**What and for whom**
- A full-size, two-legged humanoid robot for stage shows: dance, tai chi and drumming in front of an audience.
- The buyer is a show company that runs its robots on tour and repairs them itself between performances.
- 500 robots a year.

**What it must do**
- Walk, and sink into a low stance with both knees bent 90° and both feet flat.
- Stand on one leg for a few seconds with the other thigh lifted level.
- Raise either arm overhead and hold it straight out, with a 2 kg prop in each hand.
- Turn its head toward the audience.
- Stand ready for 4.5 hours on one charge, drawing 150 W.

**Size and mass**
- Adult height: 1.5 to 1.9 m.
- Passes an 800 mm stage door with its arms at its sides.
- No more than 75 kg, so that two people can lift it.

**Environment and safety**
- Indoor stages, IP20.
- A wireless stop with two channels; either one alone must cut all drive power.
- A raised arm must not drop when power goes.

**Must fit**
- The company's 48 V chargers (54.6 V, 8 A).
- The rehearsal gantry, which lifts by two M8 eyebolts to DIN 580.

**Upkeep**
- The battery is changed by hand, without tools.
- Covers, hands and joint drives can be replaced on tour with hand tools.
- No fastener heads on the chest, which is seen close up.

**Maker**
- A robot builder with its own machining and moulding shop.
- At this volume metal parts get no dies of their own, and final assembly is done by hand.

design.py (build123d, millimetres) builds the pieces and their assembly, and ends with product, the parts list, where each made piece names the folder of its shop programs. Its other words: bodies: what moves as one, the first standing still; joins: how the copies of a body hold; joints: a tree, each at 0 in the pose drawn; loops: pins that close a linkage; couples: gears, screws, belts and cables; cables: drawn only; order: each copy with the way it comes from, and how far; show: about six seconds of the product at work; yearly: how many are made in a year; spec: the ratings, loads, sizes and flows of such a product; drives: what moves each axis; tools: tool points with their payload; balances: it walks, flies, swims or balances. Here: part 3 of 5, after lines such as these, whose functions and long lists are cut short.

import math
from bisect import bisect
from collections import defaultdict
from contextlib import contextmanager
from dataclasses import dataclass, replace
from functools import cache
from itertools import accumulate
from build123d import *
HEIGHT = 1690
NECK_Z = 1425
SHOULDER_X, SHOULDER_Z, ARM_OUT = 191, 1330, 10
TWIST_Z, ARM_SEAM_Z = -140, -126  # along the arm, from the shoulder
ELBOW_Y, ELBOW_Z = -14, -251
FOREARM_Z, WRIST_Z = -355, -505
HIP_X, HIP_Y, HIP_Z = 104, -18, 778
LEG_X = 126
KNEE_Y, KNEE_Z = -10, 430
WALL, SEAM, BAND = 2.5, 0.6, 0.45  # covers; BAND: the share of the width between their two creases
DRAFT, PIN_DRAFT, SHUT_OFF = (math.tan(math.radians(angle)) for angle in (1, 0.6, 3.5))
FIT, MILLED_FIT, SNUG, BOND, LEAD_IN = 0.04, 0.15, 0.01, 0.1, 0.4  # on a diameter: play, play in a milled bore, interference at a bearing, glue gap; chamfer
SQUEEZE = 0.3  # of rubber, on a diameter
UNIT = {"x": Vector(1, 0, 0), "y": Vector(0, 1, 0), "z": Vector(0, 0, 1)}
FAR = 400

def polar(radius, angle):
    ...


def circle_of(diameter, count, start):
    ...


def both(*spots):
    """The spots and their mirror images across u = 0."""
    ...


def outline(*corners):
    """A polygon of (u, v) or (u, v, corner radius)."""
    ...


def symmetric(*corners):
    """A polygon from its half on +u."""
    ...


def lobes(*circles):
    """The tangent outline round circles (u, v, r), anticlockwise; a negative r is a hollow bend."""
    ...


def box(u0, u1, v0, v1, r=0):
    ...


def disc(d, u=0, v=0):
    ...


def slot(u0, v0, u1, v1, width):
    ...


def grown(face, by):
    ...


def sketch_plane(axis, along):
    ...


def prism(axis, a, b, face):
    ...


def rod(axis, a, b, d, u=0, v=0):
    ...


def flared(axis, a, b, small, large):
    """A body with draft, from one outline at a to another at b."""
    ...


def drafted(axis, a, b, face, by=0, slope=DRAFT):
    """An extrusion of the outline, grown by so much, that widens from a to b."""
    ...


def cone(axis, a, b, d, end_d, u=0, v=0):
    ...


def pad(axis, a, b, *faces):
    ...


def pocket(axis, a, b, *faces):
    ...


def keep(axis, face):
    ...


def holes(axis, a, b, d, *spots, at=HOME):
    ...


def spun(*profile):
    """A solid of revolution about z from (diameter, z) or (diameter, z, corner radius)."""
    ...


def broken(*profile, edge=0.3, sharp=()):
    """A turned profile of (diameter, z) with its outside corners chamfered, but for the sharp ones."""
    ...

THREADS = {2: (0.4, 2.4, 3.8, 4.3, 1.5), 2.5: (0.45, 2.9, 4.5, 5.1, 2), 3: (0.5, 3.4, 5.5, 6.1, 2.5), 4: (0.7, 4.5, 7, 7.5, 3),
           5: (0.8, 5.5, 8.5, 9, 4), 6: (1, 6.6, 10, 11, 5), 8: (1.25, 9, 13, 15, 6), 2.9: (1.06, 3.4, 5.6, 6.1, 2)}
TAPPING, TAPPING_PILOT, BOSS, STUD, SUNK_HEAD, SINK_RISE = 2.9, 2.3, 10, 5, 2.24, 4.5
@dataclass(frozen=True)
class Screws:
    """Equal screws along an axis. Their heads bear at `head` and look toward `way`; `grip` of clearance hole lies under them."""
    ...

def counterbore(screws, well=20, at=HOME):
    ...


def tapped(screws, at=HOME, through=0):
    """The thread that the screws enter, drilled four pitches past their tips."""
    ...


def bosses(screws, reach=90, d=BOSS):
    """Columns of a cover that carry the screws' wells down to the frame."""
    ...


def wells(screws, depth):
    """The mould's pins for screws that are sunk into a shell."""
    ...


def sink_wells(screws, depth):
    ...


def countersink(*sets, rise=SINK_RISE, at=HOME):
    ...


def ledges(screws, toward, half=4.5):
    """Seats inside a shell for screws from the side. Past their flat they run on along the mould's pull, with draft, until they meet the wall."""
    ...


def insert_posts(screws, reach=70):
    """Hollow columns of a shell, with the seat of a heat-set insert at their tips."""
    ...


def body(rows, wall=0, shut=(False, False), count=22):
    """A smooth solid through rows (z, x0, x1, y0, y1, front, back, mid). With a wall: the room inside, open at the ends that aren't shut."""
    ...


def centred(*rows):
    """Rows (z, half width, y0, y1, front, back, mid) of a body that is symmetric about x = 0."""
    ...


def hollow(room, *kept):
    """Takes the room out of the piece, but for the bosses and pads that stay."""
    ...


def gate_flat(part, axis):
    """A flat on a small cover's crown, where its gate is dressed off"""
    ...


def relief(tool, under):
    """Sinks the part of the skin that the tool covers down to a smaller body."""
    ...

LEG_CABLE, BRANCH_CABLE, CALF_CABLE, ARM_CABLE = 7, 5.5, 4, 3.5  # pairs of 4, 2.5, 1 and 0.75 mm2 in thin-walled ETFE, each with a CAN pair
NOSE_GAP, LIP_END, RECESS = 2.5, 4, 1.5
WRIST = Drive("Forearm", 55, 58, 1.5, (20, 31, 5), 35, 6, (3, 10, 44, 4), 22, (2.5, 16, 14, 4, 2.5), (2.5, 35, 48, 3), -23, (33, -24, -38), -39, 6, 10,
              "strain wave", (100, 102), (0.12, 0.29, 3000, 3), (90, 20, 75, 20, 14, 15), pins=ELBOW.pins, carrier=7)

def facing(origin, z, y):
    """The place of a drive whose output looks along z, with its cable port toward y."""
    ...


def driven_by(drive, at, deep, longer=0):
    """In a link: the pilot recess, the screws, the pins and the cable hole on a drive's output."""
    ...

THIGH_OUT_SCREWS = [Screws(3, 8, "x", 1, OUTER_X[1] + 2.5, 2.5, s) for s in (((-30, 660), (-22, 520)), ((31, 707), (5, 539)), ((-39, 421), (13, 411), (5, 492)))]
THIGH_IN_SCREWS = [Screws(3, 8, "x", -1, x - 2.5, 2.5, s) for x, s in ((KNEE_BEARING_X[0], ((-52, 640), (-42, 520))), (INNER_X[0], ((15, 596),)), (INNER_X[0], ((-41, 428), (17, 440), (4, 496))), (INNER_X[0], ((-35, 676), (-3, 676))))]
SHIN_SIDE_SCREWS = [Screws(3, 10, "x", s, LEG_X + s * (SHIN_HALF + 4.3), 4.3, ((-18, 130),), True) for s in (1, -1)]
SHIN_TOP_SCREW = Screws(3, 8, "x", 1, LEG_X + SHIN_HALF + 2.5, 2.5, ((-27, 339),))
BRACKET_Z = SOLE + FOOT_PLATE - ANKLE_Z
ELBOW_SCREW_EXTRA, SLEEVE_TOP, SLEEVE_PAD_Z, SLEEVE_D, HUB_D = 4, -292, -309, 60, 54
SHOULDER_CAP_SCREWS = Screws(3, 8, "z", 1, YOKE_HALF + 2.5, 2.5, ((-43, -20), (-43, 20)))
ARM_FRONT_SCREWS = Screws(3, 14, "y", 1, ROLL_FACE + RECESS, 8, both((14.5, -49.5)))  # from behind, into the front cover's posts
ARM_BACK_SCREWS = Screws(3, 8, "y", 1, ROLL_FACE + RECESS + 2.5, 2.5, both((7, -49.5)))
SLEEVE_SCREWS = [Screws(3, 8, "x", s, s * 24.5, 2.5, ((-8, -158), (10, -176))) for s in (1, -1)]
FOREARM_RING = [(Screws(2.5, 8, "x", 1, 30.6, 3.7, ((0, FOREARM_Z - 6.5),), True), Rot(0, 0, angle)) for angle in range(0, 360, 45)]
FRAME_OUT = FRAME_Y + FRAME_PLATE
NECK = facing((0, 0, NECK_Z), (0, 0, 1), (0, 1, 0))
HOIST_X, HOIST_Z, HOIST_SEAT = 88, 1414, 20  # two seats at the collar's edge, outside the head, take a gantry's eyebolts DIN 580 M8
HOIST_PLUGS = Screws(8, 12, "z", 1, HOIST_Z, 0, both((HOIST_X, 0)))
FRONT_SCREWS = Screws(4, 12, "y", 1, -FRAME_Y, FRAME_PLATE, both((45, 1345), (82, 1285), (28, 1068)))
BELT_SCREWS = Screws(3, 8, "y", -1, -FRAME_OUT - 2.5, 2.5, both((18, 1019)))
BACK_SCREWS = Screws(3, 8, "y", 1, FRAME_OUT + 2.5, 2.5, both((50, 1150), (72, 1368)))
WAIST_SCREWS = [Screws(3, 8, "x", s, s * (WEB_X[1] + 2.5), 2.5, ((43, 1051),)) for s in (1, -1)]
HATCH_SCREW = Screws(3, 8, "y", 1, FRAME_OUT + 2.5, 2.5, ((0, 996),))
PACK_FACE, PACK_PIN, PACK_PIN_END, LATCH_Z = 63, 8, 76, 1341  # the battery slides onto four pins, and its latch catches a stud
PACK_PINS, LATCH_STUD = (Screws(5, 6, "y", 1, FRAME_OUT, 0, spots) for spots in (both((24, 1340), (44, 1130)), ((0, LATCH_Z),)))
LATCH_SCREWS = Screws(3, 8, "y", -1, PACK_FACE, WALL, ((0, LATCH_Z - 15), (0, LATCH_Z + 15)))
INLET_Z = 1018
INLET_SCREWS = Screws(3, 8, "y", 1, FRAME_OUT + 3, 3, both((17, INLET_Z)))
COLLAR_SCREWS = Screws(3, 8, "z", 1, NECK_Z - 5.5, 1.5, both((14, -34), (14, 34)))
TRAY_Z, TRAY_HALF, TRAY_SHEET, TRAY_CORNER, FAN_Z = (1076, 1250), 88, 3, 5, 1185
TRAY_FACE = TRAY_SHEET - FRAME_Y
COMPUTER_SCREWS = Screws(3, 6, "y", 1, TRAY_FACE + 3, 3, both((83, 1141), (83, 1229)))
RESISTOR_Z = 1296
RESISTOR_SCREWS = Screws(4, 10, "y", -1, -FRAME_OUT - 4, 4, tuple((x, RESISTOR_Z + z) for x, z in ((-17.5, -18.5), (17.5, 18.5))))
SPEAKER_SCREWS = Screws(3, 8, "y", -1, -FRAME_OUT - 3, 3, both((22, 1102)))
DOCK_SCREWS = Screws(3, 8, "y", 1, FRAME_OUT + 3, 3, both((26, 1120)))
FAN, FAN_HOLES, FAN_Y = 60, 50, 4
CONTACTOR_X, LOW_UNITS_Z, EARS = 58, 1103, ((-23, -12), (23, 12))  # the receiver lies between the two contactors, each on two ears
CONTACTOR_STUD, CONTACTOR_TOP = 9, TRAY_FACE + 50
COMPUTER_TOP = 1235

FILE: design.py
def make_computer():
    """Its heat sink is a tunnel from one fan to the other, 0.2 m2 of fins: about 20 K over the room at 45 W."""
    base, lid, low = TRAY_FACE + 22, FAN_Y + FAN / 2 - 2, 2 * FAN_Z - COMPUTER_TOP
    with BuildPart() as part:
        pad("y", TRAY_FACE, TRAY_FACE + 3, box(-88, 88, low, COMPUTER_TOP, 4))
        pad("y", TRAY_FACE + 3, base, box(-78, 78, low, COMPUTER_TOP, 3))
        pad("y", base, lid, *(box(-88, 88, FAN_Z + z - 0.6, FAN_Z + z + 0.6) for z in range(-FAN // 2, FAN // 2 + 1, 5)))
        pad("y", lid, lid + 1, box(-88, 88, FAN_Z - FAN / 2 - 0.6, FAN_Z + FAN / 2 + 0.6))
        add([rod("z", COMPUTER_TOP, COMPUTER_TOP + 50, 7, x, TRAY_FACE + 12) for x in (-50, 50)])  # antennas
        counterbore(COMPUTER_SCREWS, 0)
    return part.part


def make_brake_resistor():
    face = -FRAME_OUT
    with BuildPart() as part:
        pad("y", face - 4, face, box(-23, 23, RESISTOR_Z - 23.5, RESISTOR_Z + 23.5, 2))
        pad("y", face - 24, face, box(-32.5, 32.5, RESISTOR_Z - 13, RESISTOR_Z + 13))
        add(rod("x", -44, 44, 4, face - 12, RESISTOR_Z))
        add(rod("y", face - 29, face - 24, 12, -16, RESISTOR_Z))  # thermal switch
        counterbore(RESISTOR_SCREWS, 0)
    return part.part


def make_speaker():
    face = -FRAME_OUT
    with BuildPart() as part:
        pad("y", face - 3, face, box(-26, 26, 1085, 1119, 5))
        add(rod("y", face - 16, face - 3, 32, 0, 1102))
        holes("y", face - 16, face - 14, 27, (0, 1102))
        counterbore(SPEAKER_SCREWS, 0)
    return part.part


def unit_ears():
    pad("y", 0, 3, slot(*EARS[0], *EARS[1], 11))
    holes("y", 0, 3, 3.4, *EARS)


def make_contactor():
    with BuildPart() as part:
        unit_ears()
        add(rod("y", 0, 42, 40))
        add([rod("y", 42, CONTACTOR_TOP - TRAY_FACE, 6, *p) for p in both((CONTACTOR_STUD, 0))])
    return part.part


def make_receiver():
    with BuildPart() as part:
        unit_ears()
        pad("y", 0, 20, box(-17, 17, -22, 22, 3))
        add(rod("z", -50, -22, 6, 0, 14))
    return part.part


def make_inlet():
    with BuildPart() as part:
        pad("y", FRAME_OUT, FRAME_OUT + 3, box(-22, 22, INLET_Z - 8, INLET_Z + 8, 3))
        pad("y", FRAME_OUT + 3, 88, box(-11, 11, INLET_Z - 7, INLET_Z + 7, 3))
        holes("y", 76, 88, 3.6, *both((3.6, INLET_Z)))
        counterbore(INLET_SCREWS, 0)
    return part.part


def make_stud(end):
    """A battery pin or the latch's stud. Its shoulder is z = 0; the battery seats on its collar."""
    collar, tip = PACK_FACE - FRAME_OUT, end - FRAME_OUT
    with BuildPart() as part:
        add(spun((0, -PACK_PINS.length), (PACK_PINS.m, -PACK_PINS.length), (PACK_PINS.m, 0), (12, 0), (12, collar), (PACK_PIN, collar), (PACK_PIN, tip - 3), (PACK_PIN - 2.5, tip), (0, tip)))
        pocket("z", tip - 3, tip, outline(*circle_of(3.5, 6, 0)))
    return part.part


def make_latch():
    """A closed barrel through the battery. Its balls catch behind the stud's head, and the button under the handle lets them go."""
    floor = PACK_FACE + WALL
    with BuildPart() as part:
        pad("y", floor, floor + 7, slot(*LATCH_SCREWS.spots[0], *LATCH_SCREWS.spots[1], 10))
        add([rod("y", floor, SCOOP_Y - WALL - 0.3, 18, 0, LATCH_Z), rod("y", floor, SCOOP_Y + 5, 12, 0, LATCH_Z)])
        holes("y", floor, PACK_PIN_END + 7, PACK_PIN - 2 * SNUG, (0, LATCH_Z))
        tapped(LATCH_SCREWS, through=1)
    return part.part


def make_dock():
    with BuildPart() as part:
        pad("y", FRAME_OUT, FRAME_OUT + 3, box(-31, 31, 1112, 1128, 3))
        pad("y", FRAME_OUT + 3, 62, box(-20, 20, 1111, 1129, 2))
        pocket("y", 52, 62, box(-15.2, 15.2, 1115.8, 1124.2))
        counterbore(DOCK_SCREWS, 0)
    return part.part


PLUG_SCREWS = Screws(3, 8, "y", -1, PACK_FACE, WALL, DOCK_SCREWS.spots)


def make_pack_plug():
    with BuildPart() as part:
        pad("y", PLUG_SCREWS.head + WALL, 72, box(-31, 31, 1112, 1128, 3))
        pad("y", PLUG_SCREWS.head, 72, box(-17.8, 17.8, 1113.2, 1126.8))
        pad("y", 52.5, PLUG_SCREWS.head, box(-15, 15, 1116, 1124))
        tapped(PLUG_SCREWS)
    return part.part


CELL_Y, CELL_Z, CELL_PITCH = 69, 1230, 22


def make_cell_block():
    cells = [((i - 3.5) * CELL_PITCH, CELL_Z + (j - 3) * CELL_PITCH) for j in range(7) for i in range(8) if i % 7 or j % 6]  # none in the corners
    with BuildPart() as part:
        pad("y", CELL_Y, CELL_Y + 9, box(-88, 88, CELL_Z - 79, CELL_Z + 79, 20))
        pad("y", CELL_Y + 9, CELL_Y + 67, *(disc(21, *p) for p in cells))
        pad("y", CELL_Y + 67, CELL_Y + 75, box(-88, 88, CELL_Z - 79, CELL_Z + 79, 20))
        pad("y", CELL_Y + 75, CELL_Y + 83, box(-50, 50, CELL_Z - 60, CELL_Z + 30, 3))  # protection board
        tapped(CELL_SCREWS, through=2)
    return part.part


# ================================================================ covers: moulded, and all but the visor and the soft ones painted; bosses and wells
# rows: z, x0, x1, y0, y1, fullness in front, fullness behind, y of the widest line; on shells that part there also the flatness of the middle band, in front and behind; on the torso also the step in its back
HEAD = centred((1466, 52, -112, 40, 2.6, 2.4, -25), (1480, 62, -117, 47, 2.6, 2.4, -22), (1500, 69, -119, 57, 2.5, 2.4, -18), (1530, 76, -120, 73, 2.3, 2.4, -12), (1560, 80, -120, 86, 2.3, 2.4, -8),
               (1590, 81, -118, 93, 2.3, 2.4, -5), (1620, 79, -112, 89, 2.3, 2.4, -5), (1642, 75, -101, 77, 2.3, 2.4, -6), (1661, 67, -85, 58, 2.3, 2.3, -8), (1675, 55, -65, 38, 2.3, 2.3, -10),
               (1684, 40, -48, 22, 2.3, 2.3, -12), (1688, 26, -36, 10, 2.2, 2.2, -13), (HEIGHT, 12, -24, -2, 2, 2, -13))
NECK_ROWS = centred(*((*row, 0, 0, 0) for row in ((NECK_Z - RECESS, 56.5, -53.5, 58, 2, 2.2), (1425, 55.5, -52.5, 57.8, 2, 2.2), (1429, 50.5, -46.5, 57, 2.1, 2.5), (1438, 42, -39, 56, 2.4, 3.1), (1452, 35, -36, 56, 2.9, 3.7),
                                                  (1468, 33.5, -36, 56, 3, 3.9), (1484, 34.5, -40, 58, 3, 3.9), (1500, 33, -40, 61, 3, 4.2), (1530, 30, -30, 71, 3, 5), (1560, 29, -20, 81, 3, 6), (1579, 29, -14, 84, 3, 6.5))))
TORSO = centred((880, 44, -44, 10, 3.4, 2.4, 0, 0.9, 0.8, 0.6, 0), (890, 62, -64, 30, 3, 2.6, 0, 0.9, 0.8, 0.6, 0), (912, 82, -85, 60, 2.6, 3, 0, 0.9, 0.8, 0.6, 0), (955, 108, -94, 100, 2.2, 3.6, 0, 0.9, 0.8, 0.59, 0.03),
                (975, 119, -96, 108, 2.1, 3.7, 0, 0.9, 0.8, 0.58, 0.05), (1000, 125, -97, 110, 2, 3.7, 0, 0.9, 0.8, 0.59, 0.06), (1050, 125, -98, 110, 2, 3.5, 0, 0.9, 0.8, 0.68, 0.09),
                (1120, 121, -100, 106, 2.1, 3.2, 0, 0.9, 0.8, 0.85, 0.16), (1170, 128, -102, 101, 2.2, 3.1, 0, 0.9, 0.6, 0.87, 0.19), (1230, 138, -104, 97, 2.4, 3, 0, 0.8, 0.3, 0.85, 0.19),
                (1270, 143, -103, 95, 2.7, 3.3, 0, 0.2, 0, 0.82, 0.17), (1320, 141, -101, 89, 2.9, 3.5, 0, 0, 0, 0.8, 0.15), (1360, 140, -94, 80, 2.9, 3.7, 0, 0, 0, 0.77, 0.12),
                (1382, 138, -86, 73, 2.8, 3.7, 0, 0, 0, 0.73, 0.08), (1395, 127, -80, 68, 2.8, 3.3, 0, 0, 0, 0.72, 0.04), (1405, 108, -72, 66, 2.5, 2.8, 0, 0, 0, 0.72, 0),
                (1415, 83, -63, 63, 2.2, 2.5, 0, 0, 0, 0.72, 0), (NECK_Z - 2.2, 59, -56, 58, 2, 2.3, 0, 0, 0, 0.72, 0))
PACK_Y, PACK_SPLIT, PACK_ROUND = 60, 84, 7
PACK_OUTLINE = ((66, 1095), (100, 1176), (98, 1275), (90, 1372), (70, 1399))  # x, z
PACK_BACK = ((166, 1095), (184, 1130), (189, 1160), (189, 1280), (181, 1330), (158, 1368), (116, 1399))  # y, z
PACK_FACETS = (((66, 146, 1095), (42, 166, 1095), (100, 156, 1176)), ((100, 156, 1176), (74, 186, 1230), (98, 156, 1275)), ((98, 156, 1275), (71, 178, 1330), (90, 138, 1372)),
               ((90, 136, 1368), (70, 157, 1368), (70, 106, 1399)), ((44, 189, 1166), (60, 189, 1280), (74, 185.5, 1200)))  # three points of each
ARM_SPLIT = 3
UPPER_ARM = tuple((*row[:7], ARM_SPLIT, 0, 0) for row in ((ARM_SEAM_Z, -46.5, 46.5, -48, 48, 2.35, 2.1, 0), (-95, -47, 46, -51.5, 50, 2.4, 2.2, 0), (-70, -47, 47, -54, 53, 2.5, 2.4, 0), (-45, -49, 48, -58, 58, 2.8, 2.8, 0), (-20, -49, 52, -61, 61, 3.2, 3.2, 0),
             (5, -47, 52, -60, 60, 3.4, 3.4, 0), (25, -43, 46, -56, 56, 3.4, 3.4, 0), (39, -35, 35, -49, 49, 3.4, 3.4, 0), (46, -25, 23, -43, 43, 3.2, 3.2, 0), (49, -12, 10, -36, 36, 3, 3, 0)))
LOWER_ARM = ((-288, -39.5, 39.5, -34, 38, 2.6, 2.6, 0), (-262, -43, 43, -42, 42, 2.6, 2.4, 0), (-215, -45, 45, -46, 46, 2.3, 2.2, 0), (-170, -46, 46, -47, 47, 2.1, 2.1, 0), (ARM_SEAM_Z - 1, -46.5, 46.5, -48, 48, 2.25, 2.1, 0))
FOREARM = centred((WRIST_Z, 14.5, -19, 19, 2.6, 2.6, 0), (-499, 19.5, -25, 25, 3, 3, 0), (-490, 21.5, -27.5, 27.5, 3.1, 3.1, 0), (-440, 25.3, -29, 29, 2.6, 2.6, 0), (-390, 28.8, -30.3, 30.3, 2.18, 2.18, 0), (FOREARM_Z + 1, 31, -31, 31, 2, 2, 0))
PALM = ((-616, -5, 21.5, -42, 43, 3.6, 3.6, 0), (-592, -9, 23, -43, 44, 3.4, 3.4, 0), (-570, -15, 22, -41, 42, 3, 3, 0), (-545, -20, 20, -36, 35, 2.6, 2.6, 0), (-524, -18, 18, -27, 27, 2.4, 2.4, 0), (WRIST_Z - 3, -17, 17, -23, 23, 2.4, 2.4, 0))
THUMB = ((-627, -50, -44, -55, -49, 2, 2, -52), (-622, -55, -37, -61, -43, 2.2, 2.2, -52), (-602, -53, -31, -62, -40, 2.4, 2.4, -51), (-580, -46, -18, -57, -28, 2.4, 2.4, -43), (-560, -35, 2, -47, -8, 2.2, 2.2, -28), (-542, -23, 6, -34, -2, 2, 2, -18), (-528, -10, 2, -18, -4, 2, 2, -11))
FINGERTIP = centred((-27, 2.5, -3, 3, 2, 2, 0), (-24.5, 4.8, -5.6, 5.6, 2.5, 2.5, 0), (-14, 6, -7, 7, 3, 3, 0), (0, 6.5, -7.6, 7.6, 3.4, 3.4, 0))
THIGH_ROWS = ((386, 90, 163, -70, 28, 3.6, 4.4, -12, 0.8, 0), (420, 86, 167, -76, 31, 3.4, 4.4, -11, 0.8, 0), (460, 83, 172, -83, 32, 3.2, 4.3, -10, 0.8, 0), (500, 82, 178, -89, 30, 3.2, 3.7, -8, 0.8, 0),
              (540, 81, 182, -96, 29, 3.2, 3.3, -6, 0.8, 0), (580, 78, 186, -102, 32, 3.3, 3.2, -3, 0.8, 0), (620, 76, 190, -107, 42, 3.4, 3, 2, 0.8, 0), (660, 72, 193, -109, 55, 3.6, 2.9, 10, 0.8, 0),
              (700, 68, 196, -110, 71, 4, 2.9, 20, 0.8, 0), (740, 66, 198, -110, 77, 4.6, 3, 25, 0.6, 0), (780, 66, 199, -109, 77, 5.2, 3.2, 25, 0.3, 0), (815, 66, 197, -101, 68, 6, 3.4, 22, 0, 0),
              (840, 68, 192, -86, 51, 6.2, 3.8, 10, 0, 0), (856, 72, 187, -66, 30, 6, 4.3, -4, 0, 0), (864, 80, 181, -47, 11, 5.6, 4.6, -13, 0, 0), (868, 92, 172, -30, -6, 4, 4, -18, 0, 0))
SHIN_ROWS = ((111, 98, 154, -58, 12, 3.4, 4.8, -13, 0.6, 0), (140, 96, 156, -64, 28, 3.3, 4.1, -3, 0.6, 0), (180, 92, 160, -70, 41, 3.1, 4.3, 2, 0.6, 0), (220, 88, 164, -73, 43, 2.8, 4.2, 2, 0.6, 0),
             (260, 85, 166, -73, 41, 2.7, 4.1, 2, 0.6, 0), (300, 84, 166, -71, 38.5, 2.7, 4.6, 2, 0.6, 0), (330, 83, 166, -69, 36, 2.7, 4.2, 2, 0.6, 0), (360, 85, 164, -71, 30, 2.8, 3.8, -2, 0.6, 0),
             (390, 90, 161, -80, 25, 2.9, 4.2, -22, 0.5, 0), (420, 95, 157, -79, 20, 3.1, 4.3, -30, 0.3, 0), (445, 102, 150, -75, 15, 3.4, 4.4, -34, 0, 0), (460, 108, 144, -71, 10, 3.7, 4.4, -34, 0, 0))
# the shoe's rows: z, how far its sides stand inside the sole's, toe, heel, and how flat its skin lies
SHOE = ((BRACKET_Z, 0.8, -182, 97.2, 0), (-34, 1.6, -180, 96.4, 0.2), (-25, 3.6, -168, 95.5, 0.6), (-16, 6.4, -142, 94.5, 0.85), (-9, 9.6, -108, 93.5, 0.95), (-4, 13, -78, 92.5, 1))

INSERT_GAP, LAP, LEDGE = 0.3, 4, 1.8  # round a glued panel; width and thickness of the ledge that it lies on
COLLAR_Z, COLLAR_TAB_Y, SCOOP_Y, VISOR_PULL = 1410, -20, 140, 46
BLUNT = 0.9  # where the collar's seam crosses the shoulders' flat slope, the edges end this thick
KEY_Y, KEY_Z = 188, 1179
THIGH_SEAM_Z, KNEE_SEAM_Z, KNEE_SLOT, SHIN_SPLIT, SHIN_TIP, DECK, SHOULDER_SLOT = 490, 528, 19, 4, 456, 1.8, 40.2
KNEE_NOTCH = (96, 437, 445)  # in the inner knee cover's rear rim: x of its floor, z of its end there and at the slot
STRAP_JAWS, JAW_LENGTH = (-34, 23), 10  # two pairs, so far down the strap's floor from its bend
JAW_THICK, JAW_HIGH, JAW_LIP = 1.4, 7.5, 0.25  # the lips are low enough to strip from the mould
SHUT_TOP, SHUT_BOTH = (False, True), (True, True)
HEAD_SCREWS = Screws(3, 10, "y", 1, 90.3, 4.3, both((10, 1608)), True)
JAW_SCREWS = Screws(3, 8, "y", 1, 38, 3, both((41, 1520)))  # the head's second fixing, reached from behind, under its rim
HEAD_SHELL_SCREW, JAW_SCREW = (replace(screws, spots=screws.spots[:1]) for screws in (HEAD_SCREWS, JAW_SCREWS))
NECK_WALL, NECK_RING, TONGUE, NECK_HUB = 3.4, 1488, 14.5, (19, 24, 8)  # the top of the ring under the chin; half the tongue's width; the hub's half width, half depth and height
NECK_HUB_SCREWS = [Screws(3, 8, "y", s, s * (NECK_HUB[1] + 2.5), 2.5, both((13, NECK_Z + 4))) for s in (-1, 1)]
NECK_RING_SCREWS = Screws(TAPPING, 13, "y", -1, -3, 3, both((28.5, NECK_RING - 6)))
NECK_RING_NUTS = replace(NECK_RING_SCREWS, way=1, head=11.5, grip=11.5)  # the bosses that they enter, cored from behind
PACK_LID_SCREWS = Screws(4, 10, "y", -1, 125, 3, both((62, 1124), (70, 1345)))
SHOULDER_FACET = [Vector(0, *p) for p in PACK_BACK[4:6]]
HANDLE = facing(SHOULDER_FACET[0] * 0.36 + SHOULDER_FACET[1] * 0.64, Vector(1, 0, 0).cross(SHOULDER_FACET[0] - SHOULDER_FACET[1]), SHOULDER_FACET[0] - SHOULDER_FACET[1])
HANDLE_HALF, HANDLE_BEVEL, HANDLE_BENDS = 11, 2.5, (5.2, 8)
HANDLE_SCREWS = Screws(4, 10, "z", -1, -WALL, WALL, both((58.5, -4.5), (58.5, 4.5)))
CELL_SCREWS = Screws(4, 10, "y", -1, PACK_Y + 6, 3, both((72, 1171), (72, 1289)))
SPACED = {"thigh front": ((THIGH_OUT_SCREWS[0], 40, 30), (THIGH_IN_SCREWS[0], 25, 20)), "thigh back": ((THIGH_OUT_SCREWS[1], 45, 30), (THIGH_IN_SCREWS[1], 25)),
          "shin front": ((SHIN_TOP_SCREW, 10),), "back": ((WAIST_SCREWS[0], 20), (WAIST_SCREWS[1], 20)), "arm back": ((ARM_BACK_SCREWS, 45, 45),)}  # tapped holes of the frames, and the lengths of the standoffs in them
THIGH_FRONT_SCREWS, THIGH_BACK_SCREWS, SHIN_FRONT_SCREWS, WAIST_COVER_SCREWS, _ = ([s for screws, *lengths in sets for s in screws.raised(*lengths)] for sets in SPACED.values())
SHIN_FRONT_SCREWS += SHIN_SIDE_SCREWS
ARM_COVER_SCREWS = replace(ARM_BACK_SCREWS, head=ARM_BACK_SCREWS.head + SPACED["arm back"][0][1])
FOREARM_WALL = 4
HAND_SCREWS = Screws(4, 12, "z", 1, WRIST_Z + FOREARM_WALL, FOREARM_WALL, ((0, -6.5), (0, 6.5)))


# ---------------------------------------------------------------- head and neck
def visor_region(less=0):
    """It widens toward the sides, for the shells' draft."""
    rise = polar(200, 90 - VISOR_PULL)
    middle = outline((-FAR, 1479), (-86, 1479, 22), (-55, 1545, 60), (-55, 1627, 32), (-20, 1655, 34), (60, 1655, 10), (60 + rise[0], 1655 + rise[1]), (200, 1900), (-FAR, 1900))
    return Solid.make_loft([(sketch_plane("x", x) * grown(middle, -less - 3.5 + abs(x) * DRAFT)).outer_wire() for x in (-120, 0, 120)], ruled=True)


def ear_outline():
    return outline((-52, 1499, 24), (-6, 1508, 30), (58, 1562, 30), (54, 1620, 40), (30, 1652, 20), (-18, 1652, 30), (-52, 1626, 28))


@cache
def skull():
    return body(HEAD).cut(body(HEAD, WALL, SHUT_TOP))


def make_visor():
    with BuildPart() as part:
        add(skull())
        add(visor_region(), mode=Mode.INTERSECT)
    return part.part

def make_ear():
    """A ring of rib stiffens it inside"""
    rib = (disc(64, 0, 1590) - disc(61, 0, 1590)).face()
    with BuildPart() as part:
        add(body(HEAD))
        add(prism("x", 0, FAR, ear_outline()), mode=Mode.INTERSECT)
        hollow(body(HEAD, WALL, SHUT_TOP), prism("x", 0, FAR, rib).cut(body(HEAD, WALL + LEDGE, SHUT_TOP)))
        for seam in (((-40, 1495), (-4, 1540), (22, 1600), (28, 1655)), ((12, 1515), (30, 1575), (58, 1630))):
            relief(prism("x", 0, FAR, seam_line(*seam, width=1)), body(HEAD, 0.7))
        gate_flat(part, "x")
    return part.part


def make_head_shell(drilled=True):
    """The left half, with ledges for the visor and the ear panel. The seam under the chin lets it leave its mould and go onto the visor"""
    face, (_, z) = HEAD_SCREWS.head - HEAD_SCREWS.grip, HEAD_SCREWS.spots[0]
    lug, (x, low) = JAW_SCREW.head - JAW_SCREW.grip, JAW_SCREW.spots[0]
    seats = (((0, face + 0.1, 110, z, 5), (6, face, 110, z, 5.1), (TONGUE + 0.5, face, 110, z, 5.3), (50, face - 0.7, 110, z, 6)),  # x, from y, to y, z, half height
             ((x - 4.5, lug, JAW_SCREW.head, low, 4.5), (x + 4.5, lug, JAW_SCREW.head, low, 5), (80, lug - 0.6, JAW_SCREW.head + 0.6, low + 1, 8)))
    tabs = [Solid.make_loft([(sketch_plane("x", at) * box(y0, y1, mid - half, mid + half)).outer_wire() for at, y0, y1, mid, half in rows], ruled=True) for rows in seats]
    with BuildPart() as part:
        add(body(HEAD))
        keep("y", box(SEAM / 2, FAR, 1400, 1700))
        hollow(body(HEAD, WALL + LEDGE, SHUT_TOP), *tabs)
        for opening in (visor_region(-INSERT_GAP), prism("x", 0, FAR, grown(ear_outline(), INSERT_GAP))):
            relief(opening, body(HEAD, WALL + BOND / 2, SHUT_TOP))
        add(visor_region(LAP), mode=Mode.SUBTRACT)
        pocket("x", -FAR, FAR, grown(ear_outline(), -LAP))
        add(jaw_opening(), mode=Mode.SUBTRACT)
        pocket("z", z - 20, z + 7, outline((0, 70), (TONGUE + 0.5, 70), (TONGUE + 0.5, face), (6, face), (0, face + 0.1)))
        add(drafted("x", 45, 75, slot(65, 1596, 62, 1620, 1.6)), mode=Mode.SUBTRACT)  # a slit behind the ear
        add(nape_opening(), mode=Mode.SUBTRACT)
        jaw, cheek = outline((-140, 1440), (-140, 1473), (-60, 1481, 200), (14, 1499, 60), (100, 1568), (100, 1440)), outline((-74, 1486, 4), (-58, 1524, 3), (-38, 1490, 4))
        for panel in (jaw, cheek):
            relief(prism("x", -5, FAR, panel), body(HEAD, 0.7))
        if drilled:
            countersink(HEAD_SHELL_SCREW)
            counterbore(JAW_SCREW, 0)
    return part.part


def jaw_opening(by=0):
    """All under the head's rim, which rises toward the seam for draft."""
    return drafted("x", 90, -1, outline((-140, 1440), (-140, 1465), (-60, 1473, 200), (16, 1491, 60), (101, 1560), (101, 1440)), by)


def nape_opening(by=0):
    return prism("y", 0, FAR, symmetric((32 + by, 1440), (31 + by, 1581 + by, 12), (0, 1584 + by)))


def make_neck_hub():
    """The drive's screws and pins bear on metal; the neck's two halves are screwed to its ends"""
    wide, deep, high = NECK_HUB
    with BuildPart() as part:
        pad("z", NECK_Z - RECESS, NECK_Z + high, box(-wide, wide, -deep, deep, 2))
        driven_by(WRIST, NECK, high)
        for screws in NECK_HUB_SCREWS:
            tapped(screws)
    return part.part


def neck_openings(by=0):
    """Above the ring, the side windows, and all under the foot. Their edges slope toward the seam, for draft."""
    faces = (outline((-60, NECK_RING), (-1, NECK_RING - 0.7), (14.5, NECK_RING - 0.5, 24), (52, 1556, 60), (60, 1620), (-60, 1620)),
             outline((-25, 1475, 6), (-25, 1437, 12), (0, 1435), (20, 1436.5, 14), (38, 1474, 7), (0, 1476.5)), symmetric((70, 1400), (70, NECK_Z - RECESS), (0, NECK_Z - RECESS + 0.8)))
    return [prism("x", -FAR, FAR, grown(face, by) if by else face) for face in faces]


def neck_half(side, *kept):
    """The neck parts down its sides, to leave its moulds"""
    add(body(NECK_ROWS, count=20))
    keep("x", box(0, side * FAR, 1400, 1700))
    hollow(body(NECK_ROWS, NECK_WALL, count=20), *bosses(NECK_HUB_SCREWS[side > 0], 40, 9), *kept)
    add([*neck_openings(), drafted("y", side * 28, side * 62, box(-14, 14, 1436, 1474, 6))], mode=Mode.SUBTRACT)
    sink_wells(NECK_HUB_SCREWS[side > 0], 40)


def make_neck_front():
    """Two posts and the ring under the chin."""
    with BuildPart() as part:
        neck_half(-1, *bosses(NECK_RING_SCREWS, 45, 9))
        sink_wells(NECK_RING_SCREWS, 45)
    return part.part


def neck_tongue(front=0, behind=0, wider=0):
    face = HEAD_SCREWS.head - HEAD_SCREWS.grip
    path = ((face - 6.8, 1568), (face, 1590), (face, 1614 + wider))
    return prism("x", -TONGUE - wider, TONGUE + wider, outline(*((y - behind, z) for y, z in path), *((y - 3 - front, z) for y, z in reversed(path))))


def jaw_lugs():
    (x, z), _ = JAW_SCREWS.spots
    return [outline((s * 28, z - 6), (s * (x + 5), z - 5, 4), (s * (x + 5), z + 5, 4), (s * 28, z + 5)) for s in (1, -1)]


def make_neck_back():
    """Two posts, and a channel up the nape that carries the head on a tongue and two lugs."""
    lug = JAW_SCREWS.head - JAW_SCREWS.grip
    with BuildPart() as part:
        neck_half(1, *bosses(NECK_RING_NUTS, 50, 8.5))
        add([*NECK_RING_NUTS.rods(TAPPING_PILOT, -NECK_RING_NUTS.grip, 0), *NECK_RING_NUTS.cones(5, 0, 50)], mode=Mode.SUBTRACT)
        add(neck_tongue())
        pad("y", lug - 3, lug, *jaw_lugs())
        for screws in (HEAD_SCREWS, JAW_SCREWS):
            add(screws.cones(7.5, -screws.grip - 2 * screws.m, -screws.grip - 1))
            add(screws.rods(screws.m + 1, -screws.grip - 2 * screws.m, 0), mode=Mode.SUBTRACT)
    return part.part


# ---------------------------------------------------------------- torso
def seam_line(*points, width=1.5):
    """A narrow strip that rises through the points, rounded at each."""
    edges = [[(u + s * width / 2, v, 0 if k in (0, len(points) - 1) else 80) for k, (u, v) in enumerate(points)] for s in (1, -1)]
    return outline(*edges[0], *reversed(edges[1]))


# lines on the front shell, from the middle outward: x, z, width
CHEST_ARCH = ((0, 1266.5, 14), (34, 1266, 14), (55.5, 1259.5, 12.5), (73.5, 1241.5, 9), (94, 1215, 6), (116, 1179, 2.5))
BELLY_CREASE = ((52, 1052, 1.5), (69, 1061, 3), (94, 1087, 3.5), (115, 1117, 3))
GROIN_CREASE = ((0, 913, 3.5), (20, 913, 3.5), (38, 913.5, 3.5), (56, 923, 3.5), (85, 958, 3.5), (106, 985, 2.5))
FURROW_DEPTH, FURROW_BEVEL = 1.2, 1.1


def furrow(skin, line):
    """A groove with bevelled sides in the front of a body; a line that starts in the middle runs on to the other side."""
    rows = [*((-x, z, width) for x, z, width in line[:0:-1] * (line[0][0] == 0)), *line]
    path, sections, count = Edge.make_spline([Vector(x, width, z) for x, z, width in rows]), [], 6 * len(rows)
    for k in range(count + 1):
        middle, way = (at(k / count) for at in (path.position_at, path.tangent_at))
        across = Vector(way.Z, 0, -way.X).normalized() * middle.Y / 2
        a, b = (min((p for p, _ in skin.find_intersection_points(Axis(middle + across * s, BEHIND))), key=lambda p: p.Y) for s in (1, -1))
        down, inward = Vector(BEHIND) * FURROW_DEPTH, (b - a).normalized() * min(FURROW_BEVEL, 0.35 * middle.Y)
        lift = down * -1.3 * (k in (0, count))  # it runs out at both ends
        sections.append(Wire.make_polygon([p + lift for p in (a - down - inward, a + down + inward, b + down - inward, b - down + inward)]))
    return Solid.make_loft(sections)


def collar_outline():
    return symmetric((61, 1376, 14), (76, 1401, 14), (102, COLLAR_Z), (102, 1440))


def belt_outline():
    return symmetric((0, 993), (77, 998, 18), (77, 1048, 12), (0, 1042, 300))


def vent_outline():
    """Tallest at the seam, so that both shells leave their moulds"""
    return outline((-30, 1141, 9), (0, 1138), (26, 1142, 9), (26, 1233, 12), (0, 1235), (-22, 1229, 9))


def hatch_outline():
    return box(-62, 62, 986, 1047, 14)


def pack_opening():
    return grown(symmetric(*((*p, PACK_ROUND) for p in PACK_OUTLINE)), 3)


def torso_openings(by=0):
    """For the shoulder mounts, the vents, the hips and the eyebolts' seats."""
    hips = outline((-16, 860), (-16, 900), (-52, 945, 10), (0, 1013), (26, 1011, 8), (68, 971, 20), (92, 961, 30), (FAR, 940), (FAR, 860))
    seats = [rod("z", 1395, 1440, HOIST_SEAT + 2 + 2 * by, *p) for p in HOIST_PLUGS.spots]
    return [*(prism("x", -FAR, FAR, grown(face, by) if by else face) for face in (disc(81, 0, SHOULDER_Z), vent_outline(), hips)), *seats]


def torso_room():
    return body(TORSO, WALL, SHUT_BOTH, 30)


def torso_skin(sunk=0):
    return body(TORSO, sunk, count=30)


def front_furrows():
    return [furrow(torso_skin(), line) for line in (CHEST_ARCH, BELLY_CREASE, [(-x, z, width) for x, z, width in BELLY_CREASE], GROIN_CREASE)]


def make_front_shell(furrowed=True):
    with BuildPart() as part:
        add(torso_skin())
        keep("x", box(-FAR, -SEAM / 2, 884, COLLAR_Z - SEAM))
        for tool in front_furrows() if furrowed else ():
            add(tool, mode=Mode.SUBTRACT)
        hollow(torso_room(), *insert_posts(FRONT_SCREWS))
        pocket("y", -FAR, -20, grown(collar_outline(), SEAM), grown(belt_outline(), SEAM), slot(-37, 898, 37, 898, 17))
        add(torso_openings(), mode=Mode.SUBTRACT)
    return part.part


def belt_recesses(wall=0):
    faces = (box(-27, 27, 1004, 1035, 4), box(42, 67, 1005, 1039, 6), box(-67, -42, 1005, 1039, 6))
    return [drafted("y", wall - 87.5, -110, face, wall, 3 * DRAFT) for face in faces]


def make_belt_insert():
    with BuildPart() as part:
        add(torso_skin())
        add(prism("y", -FAR, 0, belt_outline()), mode=Mode.INTERSECT)
        hollow(torso_room(), *belt_recesses(2.2))
        add(bosses(BELT_SCREWS, 38))
        add(belt_recesses(), mode=Mode.SUBTRACT)
        sink_wells(BELT_SCREWS, 45)
        holes("y", -FAR, -80, 3, *both((53, 1019)))  # sound outlets
    return part.part


def collar_region(by=0):
    tab = grown(collar_outline(), -by) if by else collar_outline()
    return prism("y", -FAR, COLLAR_TAB_Y, tab).fuse(prism("z", COLLAR_Z + by, 1500, box(-200, 200, -200, 200)))


def level_of(solid, z):
    return Pos(0, 0, -z) * solid.intersect(Plane.XY.offset(z))[0]


def make_collar():
    with BuildPart() as part:
        add(torso_skin())
        add(collar_region(), mode=Mode.INTERSECT)
        pocket("z", COLLAR_Z - 1, COLLAR_Z + 2, *(box(-FAR, FAR, COLLAR_TAB_Y, FAR) - level_of(torso_skin(), COLLAR_Z + BLUNT)).faces())
        hollow(torso_room(), *bosses(COLLAR_SCREWS, 6))
        holes("z", 1400, 1440, 57.5)
        pocket("z", 1400, 1440, *(slot(s * HOIST_X, 0, s * 120, 0, HOIST_SEAT + 2) for s in (1, -1)))
        sink_wells(COLLAR_SCREWS, 6)
        for d, x, z in ((15, 0, 1386), (20, 53, 1391), (20, -53, 1391)):  # the recesses lean upward, for draft
            point, normal = min(torso_skin().find_intersection_points(Axis((x, 0, z), BEHIND)), key=lambda hit: hit[0].Y)
            normal = (normal + Vector(UP) * 0.28).normalized()
            relief(Solid.make_cone(d / 2 - 5, d / 2 + 8, 9.5, Plane(point - normal * 4, z_dir=normal)), torso_skin(1.2))
    return part.part


def pack_recess(wall=0):
    recess = drafted("y", PACK_Y - wall, PACK_Y + 60, pack_opening(), wall)
    return recess.fillet(3 + wall, recess.faces().sort_by(Axis.Y)[0].edges())


def waist_panels(wall=0):
    """Beside the hatch and up to the vents, the flanks sink once more."""
    line = ((89, 930), (95, 1000, 200), (106, 1050, 200), (113, 1105, 30), (136, 1128), (160, 1128), (160, 930))
    return [drafted("y", -10, 120, outline(*((s * x, *rest) for x, *rest in line)), wall) for s in (1, -1)]


def waist_skin(sunk=0):
    return Pos(0, -4, 0) * torso_skin(0.5 + sunk)


def waist_sink(wall=0):
    return [panel.cut(waist_skin(wall)) for panel in waist_panels(wall)]


def make_back_shell(drilled=True):
    with BuildPart() as part:
        add(torso_skin())
        keep("x", box(SEAM / 2, FAR, 900, COLLAR_Z - SEAM))
        add(waist_sink(), mode=Mode.SUBTRACT)
        hollow(torso_room(), pack_recess(WALL), *waist_sink(WALL), *BACK_SCREWS.cones(BOSS, -BACK_SCREWS.grip, 11), *(seat_ for s in WAIST_COVER_SCREWS for seat_ in ledges(s, 1)))
        add(pack_recess(), mode=Mode.SUBTRACT)
        pocket("z", COLLAR_Z - 3, COLLAR_Z, level_of(torso_room(), COLLAR_Z - SEAM - BLUNT))
        pocket("y", 50, FAR, box(-52, 52, 1104, 1138, 6), grown(hatch_outline(), SEAM), *(disc(16, *p) for p in PACK_PINS.spots[:2]), slot(*LATCH_SCREWS.spots[0], *LATCH_SCREWS.spots[1], 16))
        add([*torso_openings(), *wells(BACK_SCREWS, 20)], mode=Mode.SUBTRACT)
        if drilled:
            countersink(*WAIST_COVER_SCREWS)
    return part.part


def make_hatch():
    with BuildPart() as part:
        add(torso_skin())
        add(prism("y", 0, FAR, hatch_outline()), mode=Mode.INTERSECT)
        hollow(torso_room(), *bosses(HATCH_SCREW, 70))
        sink_wells(HATCH_SCREW, 70)
    return part.part


def vent_field(by=0):
    return prism("x", 0, FAR, grown(vent_outline(), by - INSERT_GAP - WALL))


def make_vent():
    """A grille of staggered slots, on a flange that is glued behind the shell."""
    field = grown(vent_outline(), -INSERT_GAP - WALL - 0.6)
    slots = [slot(y, z - 4.2, y, z + 4.2, 3.2) for column in range(10) for row in range(7) for y, z in [(-24 + 4.8 * column, 1142 + 14 * row + 7 * (column % 2))]]
    with BuildPart() as part:
        add(torso_skin())
        add(prism("x", 0, FAR, grown(vent_outline(), LAP)), mode=Mode.INTERSECT)
        relief(prism("x", 0, FAR, (grown(vent_outline(), LAP + 1) - grown(vent_outline(), -INSERT_GAP)).face()), Pos(-BOND / 2, 0, 0) * torso_room())
        hollow(body(TORSO, WALL + LEDGE, SHUT_BOTH, 30))
        hollow(torso_skin(2) & vent_field())
        pocket("x", 0, FAR, *(s for s in slots if all(field.is_inside(e @ 0.5) for e in s.edges())))
    return part.part


@cache
def pack_body(wall=0, lid=True):
    """Flat facets with rounded edges. Lid and case narrow away from their seam, for draft."""
    rim, lean = [*PACK_OUTLINE, *((-x, z) for x, z in reversed(PACK_OUTLINE))], 1.5 * DRAFT * (1 if lid else -1)
    planes = [Plane((x, PACK_SPLIT, z), z_dir=Vector(z2 - z, 0, x - x2).normalized() + Vector(0, lean, 0)) for (x, z), (x2, z2) in zip(rim, rim[1:] + rim[:1])]
    if lid:
        planes += [Plane((0, y, z), z_dir=(0, z2 - z, y - y2)) for (y, z), (y2, z2) in zip(PACK_BACK, PACK_BACK[1:])]
        for a, b, c in ([Vector(s * x, y, z) for x, y, z in facet] for facet in PACK_FACETS for s in (1, -1)):
            normal = (b - a).cross(c - a)
            planes.append(Plane(a, z_dir=normal * math.copysign(1, normal.Y)))
    core = prism("y", *((PACK_SPLIT - 10, FAR) if lid else (PACK_FACE + PACK_ROUND, PACK_SPLIT + 10)), box(-FAR, FAR, 1000, 1500))
    for plane in planes:
        core = core.split(plane.offset(-PACK_ROUND), Keep.BOTTOM)
    return core.offset_3d(None, PACK_ROUND - wall, kind=Kind.ARC)


def pin_sockets(wall=0):
    """Blind, so that nothing reaches the cells."""
    return PACK_PINS.cones(PACK_PIN + 0.2 + 2 * wall, PACK_PIN_END + 1 + wall - FRAME_OUT, PACK_FACE - 1 - FRAME_OUT)


def make_pack_case():
    with BuildPart() as part:
        add(pack_body(0, False))
        keep("x", box(0, PACK_SPLIT - SEAM / 2, 1000, 1500))
        hollow(pack_body(WALL, False), *CELL_SCREWS.cones(12, -CELL_SCREWS.grip, 9), *pin_sockets(WALL))
        add(PACK_LID_SCREWS.cones(BOSS + 1.5, -PACK_LID_SCREWS.grip, PACK_LID_SCREWS.head - PACK_Y - 4))
        add([*wells(PACK_LID_SCREWS, 70), *wells(CELL_SCREWS, 9), *pin_sockets()], mode=Mode.SUBTRACT)
        pocket("y", 0, 70, box(-18, 18, 1113, 1127), disc(PACK_PIN + 1, 0, LATCH_Z))
        holes("y", 0, 70, THREADS[PLUG_SCREWS.m][1], *PLUG_SCREWS.spots, *LATCH_SCREWS.spots)
    return part.part


def scoop(wall=0):
    """The room for the fingers, under the handle."""
    room = flared("y", SCOOP_Y - wall, 200, box(-42 - wall, 42 + wall, 1327 - wall, 1420, 14 + wall), box(-50 - wall, 50 + wall, 1286 - 1.3 * wall, 1430, 22 + wall))
    return room.fillet(5 + wall, room.faces().sort_by(Axis.Y)[0].edges())


def key_outline():
    return box(-13.5, 13.5, KEY_Z - 5.5, KEY_Z + 5.5, 2.5)


def make_power_key():
    with BuildPart() as part:
        pad("y", KEY_Y, KEY_Y + 0.9, key_outline())
        add(rod("y", KEY_Y, KEY_Y + 1.3, 8, 0, KEY_Z))
    return part.part


def make_pack_lid(drilled=True):
    gauge = symmetric((36, 1164, 14), (45, 1179), (42.8, 1180.2), (34.6, 1166.6, 12)).cut(*(box(x - 1.5, x + 1.5, 1160, 1170) for x in (-24, -8, 8, 24)))
    with BuildPart() as part:
        add(pack_body())
        keep("x", box(PACK_SPLIT + SEAM / 2, FAR, 1000, 1500))
        pocket("y", KEY_Y, FAR, grown(key_outline(), 0.3), *gauge.faces())
        hollow(pack_body(WALL), scoop(WALL), *insert_posts(PACK_LID_SCREWS))
        add(scoop(), mode=Mode.SUBTRACT)
        holes("y", SCOOP_Y - WALL, SCOOP_Y, 12.6, (0, LATCH_Z))
        holes("y", KEY_Y - WALL, KEY_Y, 4, (0, KEY_Z))
        if drilled:
            counterbore(HANDLE_SCREWS, 0, HANDLE)
    return part.part


def handle_loop():
    """From one foot over the top to the other, and back underneath."""
    outside, inside = ((65, 0), (65, 13, 8), (45, 32, 12)), ((52, 0), (52, 7, HANDLE_BENDS[0]), (39, 20, HANDLE_BENDS[1]))
    over, under = ([*side, *((-x, *rest) for x, *rest in reversed(side))] for side in (outside, inside))
    return outline(*over, *reversed(under))


def make_pack_handle():
    """A wide loop with bevelled edges, on the lid's sloping shoulder."""
    with BuildPart() as part:
        pad("y", -HANDLE_HALF, HANDLE_HALF, handle_loop())
        chamfer([e for f in part.faces().filter_by(Axis.Y) for e in f.edges()], HANDLE_BEVEL)
        tapped(HANDLE_SCREWS)
    return part.part


# ---------------------------------------------------------------- arms
def yoke_sweep(side, by=0):
    """One half of the slot in which the yoke and the shoulder cap swing. It widens toward the seam."""
    face = outline((70, -24, 2), (70, 70, 2), (-70, 70, 2), (-70, -76, 2), (-34, -66, 10), (-20, -30, 10), (30, -24, 10))
    return drafted("y", side * (SHOULDER_SLOT + by), ARM_SPLIT - side, face, by, 2.5 * DRAFT)


def make_arm_front():
    with BuildPart() as part:
        add(body(UPPER_ARM, count=18))
        keep("x", box(-FAR, ARM_SPLIT, -FAR, FAR))
        hollow(body(UPPER_ARM, WALL, SHUT_TOP, 18), *insert_posts(ARM_FRONT_SCREWS, 24))
        add(yoke_sweep(-1), mode=Mode.SUBTRACT)
    return part.part


def make_arm_back():
    with BuildPart() as part:
        add(body(UPPER_ARM, count=18))
        keep("x", box(ARM_SPLIT + SEAM, FAR, -FAR, FAR))
        hollow(body(UPPER_ARM, WALL, SHUT_TOP, 18), *bosses(ARM_COVER_SCREWS, 55, 9))
        add(yoke_sweep(1), mode=Mode.SUBTRACT)
        sink_wells(ARM_COVER_SCREWS, 55)
    return part.part


def cap_side(wall=0, longer=0):
    """The shoulder cap from the front, as all that lies under its skin."""
    return outline((-47.5 - longer, 50 + longer / 12 - wall), (40 - wall, 42.7 - wall, 40 - wall), (42.4 - wall + longer / 23, -14 - longer), (-47.5 - longer, -14 - longer))


def make_shoulder_cap():
    half = SHOULDER_SLOT - 2
    ribs = [flared("z", 40.5, 50, *(box(-50, end, side * (half - 3) - t, side * (half - 3) + t) for end, t in ((-25, 0.65), (-5, 0.8)))) for side in (1, -1)]
    with BuildPart() as part:
        pad("y", -half, half, cap_side())
        fillet(part.edges().filter_by(Axis.Y, reverse=True).filter_by(lambda e: e.center().Z > -13 and e.center().X > -40), 1.2)
        hollow(prism("y", -FAR, FAR, cap_side(2.2, 20)), *bosses(SHOULDER_CAP_SCREWS, 25, 8.4), *ribs)
        sink_wells(SHOULDER_CAP_SCREWS, 25)
    return part.part


ARCH_Y, DRUM_D, DRUM_X = -12, 71.5, 42.5


def elbow_sleeve(side):
    """The sleeve parts down the middle, to go on round the elbow's bracket"""
    add(body(LOWER_ARM, count=8))
    keep("y", box(side * SEAM / 4, side * FAR, -FAR, 0))
    add(elbow_arch(), mode=Mode.SUBTRACT)


def elbow_arch(by=0):
    face = symmetric((50, -320), (50, -212, 30), (27, -169, 26), (0, -167))
    return prism("y", -FAR, ARCH_Y + by, grown(face, by) if by else face)


def elbow_drum(wall=0):
    return cone("x", DRUM_X - wall, -32, DRUM_D - 2 * wall, DRUM_D - 2 * wall + 150 * PIN_DRAFT, ELBOW_Y, ELBOW_Z)


def drum_front():
    """Where the drum's wall stands: in the arch."""
    return prism("z", -320, -200, outline((60, ARCH_Y + 0.5), (60, -80), (-40, -80), (-40, ARCH_Y - 5)))


def drum_edge(by=0):
    """All beyond the drum's slanted edge, and the notch for the plug."""
    notch = flared("x", 33 + by, -32, box(-26 - by, 0, -223 - by, -206), box(-30 - by, 0, -227 - by, -206))
    return [prism("y", -FAR, 30, outline((-60, -300), (-31 + by, -300), (16 + by, -214), (16 + by, -206), (-60, -206))), notch]


def elbow_pad(wall=0):
    """The raised pad behind the drum."""
    return flared("x", 24, 48 - wall, *(box(-10 + k + wall, 32 - k - wall, -286 + 0.75 * k + wall, -222 - 1.5 * k - wall, 7 - wall) for k in (0, 8)))


def outer_sleeve_room(wall):
    return [body(LOWER_ARM, wall, count=8).cut(drum_front()), elbow_drum(0.8 * wall), elbow_pad(wall)]


def make_outer_sleeve():
    with BuildPart() as part:
        elbow_sleeve(1)
        add(elbow_drum().cut(*drum_edge()))
        add(elbow_pad())
        for room in outer_sleeve_room(WALL):
            hollow(room, *bosses(SLEEVE_SCREWS[0], 25))
        sink_wells(SLEEVE_SCREWS[0], 25)
    return part.part


def make_inner_sleeve():
    with BuildPart() as part:
        elbow_sleeve(-1)
        hollow(body(LOWER_ARM, WALL, count=8), *bosses(SLEEVE_SCREWS[1], 25))
        pocket("x", -FAR, FAR, outline((-70, -200), (-30, -193), (19, -193, 12), (24, -300), (-70, -300)))
        sink_wells(SLEEVE_SCREWS[1], 25)
    return part.part


def forearm_body(wall=0):
    """With a flat down its front."""
    flat = outline((wall - 40, -380 + wall), (wall - 28.5, -392 + wall, 10), (wall - 24.5, -520), (-60, -520), (-60, -380 + wall))
    return body(FOREARM, wall, (True, False), 14).cut(prism("x", -FAR, FAR, flat))


def make_forearm(drilled=True):
    with BuildPart() as part:
        add(forearm_body())
        hollow(forearm_body(FOREARM_WALL))
        add(cone("z", FOREARM_Z - 11.2, FOREARM_Z + 1, HUB_D, HUB_D + 0.3), mode=Mode.SUBTRACT)
        counterbore(HAND_SCREWS, 2.5)
        for screws, at in FOREARM_RING * drilled:
            countersink(screws, at=at)
    return part.part

# The hand is passive. Its fingers are rubber links and tips, set in a relaxed pose
WRIST_STUD = ((22, 13), (14, 55))  # diameters, and how far each reaches
PROP_EYE = (2, 22, 5)  # thickness; the eye's distance from the arm's axis, and its diameter
FINGER_X, FINGER_PEG, TIP_PEG = 8, (10, 16), (6, 9)  # diameter, length
FINGERS = ((-31, -617), (-10.5, -621), (10.5, -619), (31, -612.5))  # y and z of the knuckles
FINGER_LINK, FINGER_LEAN, FINGER_BEND, FINGER_JOINT = 38, 9, 27, 7
FINGER_END = Rot(0, FINGER_LEAN, 0) * Pos(0, 0, -FINGER_LINK) * Rot(0, FINGER_BEND, 0) * Pos(0, 0, -FINGER_JOINT - 0.5)


def wrist_stud_profile():
    (large, collar), (small, length) = WRIST_STUD
    top = WRIST_Z - PROP_EYE[0]
    return broken((0, top), (large, top), (large, WRIST_Z - collar), (small, WRIST_Z - collar), (small, WRIST_Z - length), (0, WRIST_Z - length))


def make_wrist_stud():
    """The hand's bone"""
    with BuildPart() as part:
        add(spun(*wrist_stud_profile()))
        tapped(HAND_SCREWS)
    return part.part


def make_prop_eye():
    """Clamped between the forearm shell and the stud. A prop's cord hooks into it, and holds if the hand tears off."""
    thick, reach, eye = PROP_EYE
    low = WRIST_Z - thick
    with BuildPart() as part:
        pad("z", low, WRIST_Z, lobes((0, 0, WRIST_STUD[0][0] / 2), (reach, 0, eye / 2 + 3)))
        holes("z", low, WRIST_Z, eye, (reach, 0))
        holes("z", low, WRIST_Z, THREADS[HAND_SCREWS.m][1], *HAND_SCREWS.spots)
        holes("z", low, WRIST_Z, 4, *both((7, 0)))  # clear of the forearm's gate, on either arm
    return part.part


def wrist_socket(top=WRIST_Z):
    (large, collar), (small, length) = WRIST_STUD
    return spun((0, top), (large + BOND, top), (large + BOND, WRIST_Z - collar), (small + BOND, WRIST_Z - collar), (small + BOND, WRIST_Z - length - 1), (0, WRIST_Z - length - 1))


def finger_sockets(low=-630):
    d, length = FINGER_PEG
    return [rod("z", low, z + 8 + length, d + BOND, FINGER_X, y) for y, z in FINGERS]


def make_hand():
    """Palm and thumb, in one piece of integral-skin foam."""
    with BuildPart() as part:
        add(body(PALM, count=10))
        add(body(THUMB, count=14))
        fillet(part.edges(Select.NEW), 8)
        pocket("x", -12, FAR, outline((-50, -602), (-2, -615, 100), (50, -588), (50, -640), (-50, -640)))  # the knuckles' arch
        relief(prism("x", 12, FAR, (box(-29, 29, -592, -546, 10) - box(-27.8, 27.8, -590.8, -547.2, 8.8)).face()), body(PALM, 0.6, count=10))  # the panel on the back of the hand
        add([wrist_socket(), *finger_sockets()], mode=Mode.SUBTRACT)
    return part.part


def make_finger_link():
    """From the knuckle to the middle joint, each with its pin's head on both sides, and a peg at each end."""
    lean = Rot(0, FINGER_LEAN, 0)
    with BuildPart() as part:
        bar = prism("y", -7.8, 7.8, outline((7.5, 0), (-7.5, 0), (-5.8, -FINGER_LINK), (5.8, -FINGER_LINK)))
        add(lean * bar.fillet(3.5, [e for e in bar.edges() if e.length > FINGER_LINK - 1]))
        for z, d, half in ((0, 17, 8.8), (-FINGER_LINK, 2 * FINGER_JOINT, 8.4)):
            barrel = rod("y", -half, half, d, 0, z)
            add([lean * barrel.fillet(2, barrel.edges().filter_by(GeomType.CIRCLE)), lean * rod("y", -half - 0.6, half + 0.6, 5, 0, z)])
        add([rod("z", 0, 8 + FINGER_PEG[1], FINGER_PEG[0]), FINGER_END * rod("z", -TIP_PEG[1], FINGER_JOINT, TIP_PEG[0])])
    return part.part


def make_fingertip():
    with BuildPart() as part:
        add(body(FINGERTIP, count=9))
        holes("z", -TIP_PEG[1], 0, TIP_PEG[0] + BOND)
    return part.part


# ---------------------------------------------------------------- legs
def thigh_room():
    return body(THIGH_ROWS, WALL, SHUT_TOP, 26)


def thigh_front_region():
    """The seam follows the widest line, behind the hip pad."""
    return outline((-FAR, 423), (-68, 445), (-6, THIGH_SEAM_Z), (0, 590, 400), (13, 660, 300), (26.5, 712, 150), (26.5, 812, 60), (9, 848, 60), (-14, 871), (-14, 900), (-FAR, 900))


def hip_notch(side, by=0):
    """The V in which the hip's drums stand, in front (-1) and behind (1), where it is wider for the yoke's bell and the pelvis. Its edges lean toward the seam, for the moulds' shut-off."""
    flank = ((132, 716, 120), (169, 778, 90), (169, 900)) if side < 0 else ((141, 712, 120), (186, 822, 30), (186, 900))
    face = outline((40, 900), (40, 662), (74, 662), (90, 673), *flank)
    return drafted("y", 13 + side * 73, 13 - side * 30, face, by, SHUT_OFF), prism("y", -FAR, FAR, face)


def pad_outline():
    return outline((-13, 690, 13), (19, 728, 60), (21, 806, 30), (-13, 830, 16), (-47, 806, 30), (-45, 728, 60))


def knee_arch(wall=0):
    """The bevelled arch over the shin's tip."""
    small, large = (outline((LEG_X - low - wall, 400), (LEG_X + low + wall, 400), (LEG_X + high + wall, top + 1.4 * wall, r + wall), (LEG_X - high - wall, top + 1.4 * wall, r + wall)) for low, high, top, r in ((36, 23, 465, 14), (46, 29, 500, 22)))
    return flared("y", -68, -100, small, large), prism("y", -FAR, -30, small)


def make_thigh_front(drilled=True):
    with BuildPart() as part:
        add(body(THIGH_ROWS, count=26))
        hollow(thigh_room(), knee_arch(WALL)[0], *(seat_ for s in THIGH_FRONT_SCREWS for seat_ in ledges(s, -1, half=5.5)))
        keep("x", thigh_front_region())
        for tool in (*knee_arch(), *hip_notch(-1)):
            add(tool, mode=Mode.SUBTRACT)
        if drilled:
            countersink(*THIGH_FRONT_SCREWS)
    return part.part


def make_thigh_back(drilled=True):
    with BuildPart() as part:
        add(body(THIGH_ROWS, count=26))
        hollow(thigh_room(), *(seat_ for s in THIGH_BACK_SCREWS for seat_ in ledges(s, 1, half=5.5)))
        keep("x", box(-FAR, FAR, KNEE_SEAM_Z + SEAM, 900))
        add(Pos(0, SEAM, 0) * prism("x", 0, FAR, thigh_front_region()), mode=Mode.SUBTRACT)
        add(hip_notch(1)[0], mode=Mode.SUBTRACT)
        pocket("y", 0, FAR, box(LEG_X - KNEE_SLOT, LEG_X + KNEE_SLOT, KNEE_Z, KNEE_SEAM_Z + 4, 3))  # for the knee's link
        if drilled:
            countersink(*THIGH_BACK_SCREWS)
    return part.part


def make_thigh_pad():
    """A rubber bumper."""
    with BuildPart() as part:
        add(flared("x", 190, 200, pad_outline().scale(1.02, about=(-13, 770, 0)), pad_outline()))
        add(Solid.make_loft([(Plane.YZ.offset(x) * pad_outline().scale(f, about=(-13, 785, 0))).outer_wire() for x, f in ((200, 1), (204.5, 0.88), (207, 0.72), (208, 0.55))]))
        add(Pos(0.02, 0, 0) * body(THIGH_ROWS, count=26), mode=Mode.SUBTRACT)
    return part.part


def knee_cover_outline():
    return outline((-3.1, KNEE_SEAM_Z), (-5.3, THIGH_SEAM_Z - 0.3), (-67.5, 444.6), (-34, KNEE_Z - 39, 34), (40, KNEE_Z - 39, 50), (40, KNEE_SEAM_Z))


def knee_cover(screws, side):
    """The knee's link swings out through the slot between the two."""
    add(body(THIGH_ROWS, count=26))
    keep("x", knee_cover_outline())
    for room in (prism("y", -FAR, FAR, box(LEG_X + side * KNEE_SLOT, LEG_X - side * FAR, 300, 600)), thigh_room(), knee_arch()[1]):
        hollow(room, *bosses(screws, 50))
    sink_wells(screws, 50)


def make_outer_knee():
    with BuildPart() as part:
        knee_cover(THIGH_OUT_SCREWS[2], 1)
    return part.part


def knee_notch(by=0):
    """The calf's cable swings out through it as the knee bends"""
    x, low, high = KNEE_NOTCH
    return prism("y", KNEE_Y, FAR, outline((x - by, 300), (LEG_X, 300), (LEG_X, high + by), (LEG_X - KNEE_SLOT, high + by), (x - by, low + by, 6 + by)))


def make_inner_knee():
    screws = THIGH_IN_SCREWS[2]
    with BuildPart() as part:
        knee_cover(screws, -1)
        hollow(knee_notch(), *bosses(screws, 50))
    return part.part


def strap_line(wall=0):
    return (39 + wall, 810), (37 + wall, 765, 120), (46 + 1.1 * wall, 702, 70), (79.5 + 1.25 * wall, 654)


def strap_floor(along):
    """A place on the channel's floor, so far down from its bend. Its y stands on the floor, and its z runs along it."""
    _, top, bend, low = (Vector(x, HIP_Y, z) for x, z, *_ in strap_line(WALL))
    way = (low - bend if along > 0 else bend - top).normalized()
    return Plane(bend + way * along, x_dir=UNIT["y"], z_dir=way).location


def strap_jaws(along):
    """They squeeze the leg's cable, and their lips hold it on the floor, away from the hip pitch drive. A ramp leads it in"""
    at, middle, grip = strap_floor(along), LEG_CABLE / 2, (LEG_CABLE - SQUEEZE) / 2
    lip, back, lean = grip - JAW_LIP, grip + JAW_THICK, (middle + 1) * DRAFT
    jaw = ((grip - lean, -1), (back + lean, -1), (back - lean, JAW_HIGH), (middle + 0.3, JAW_HIGH), (lip, middle + 2), (lip, middle + 1.5), (grip, middle + 1), (grip, middle))
    ends = drafted("x", 90, 30, box(-FAR, FAR, at.position.Z - JAW_LENGTH / 2, at.position.Z + JAW_LENGTH / 2), slope=PIN_DRAFT)
    return [(at * prism("z", -2 * JAW_LENGTH, 2 * JAW_LENGTH, outline(*((side * u, v) for u, v in jaw)))) & ends for side in (1, -1)]
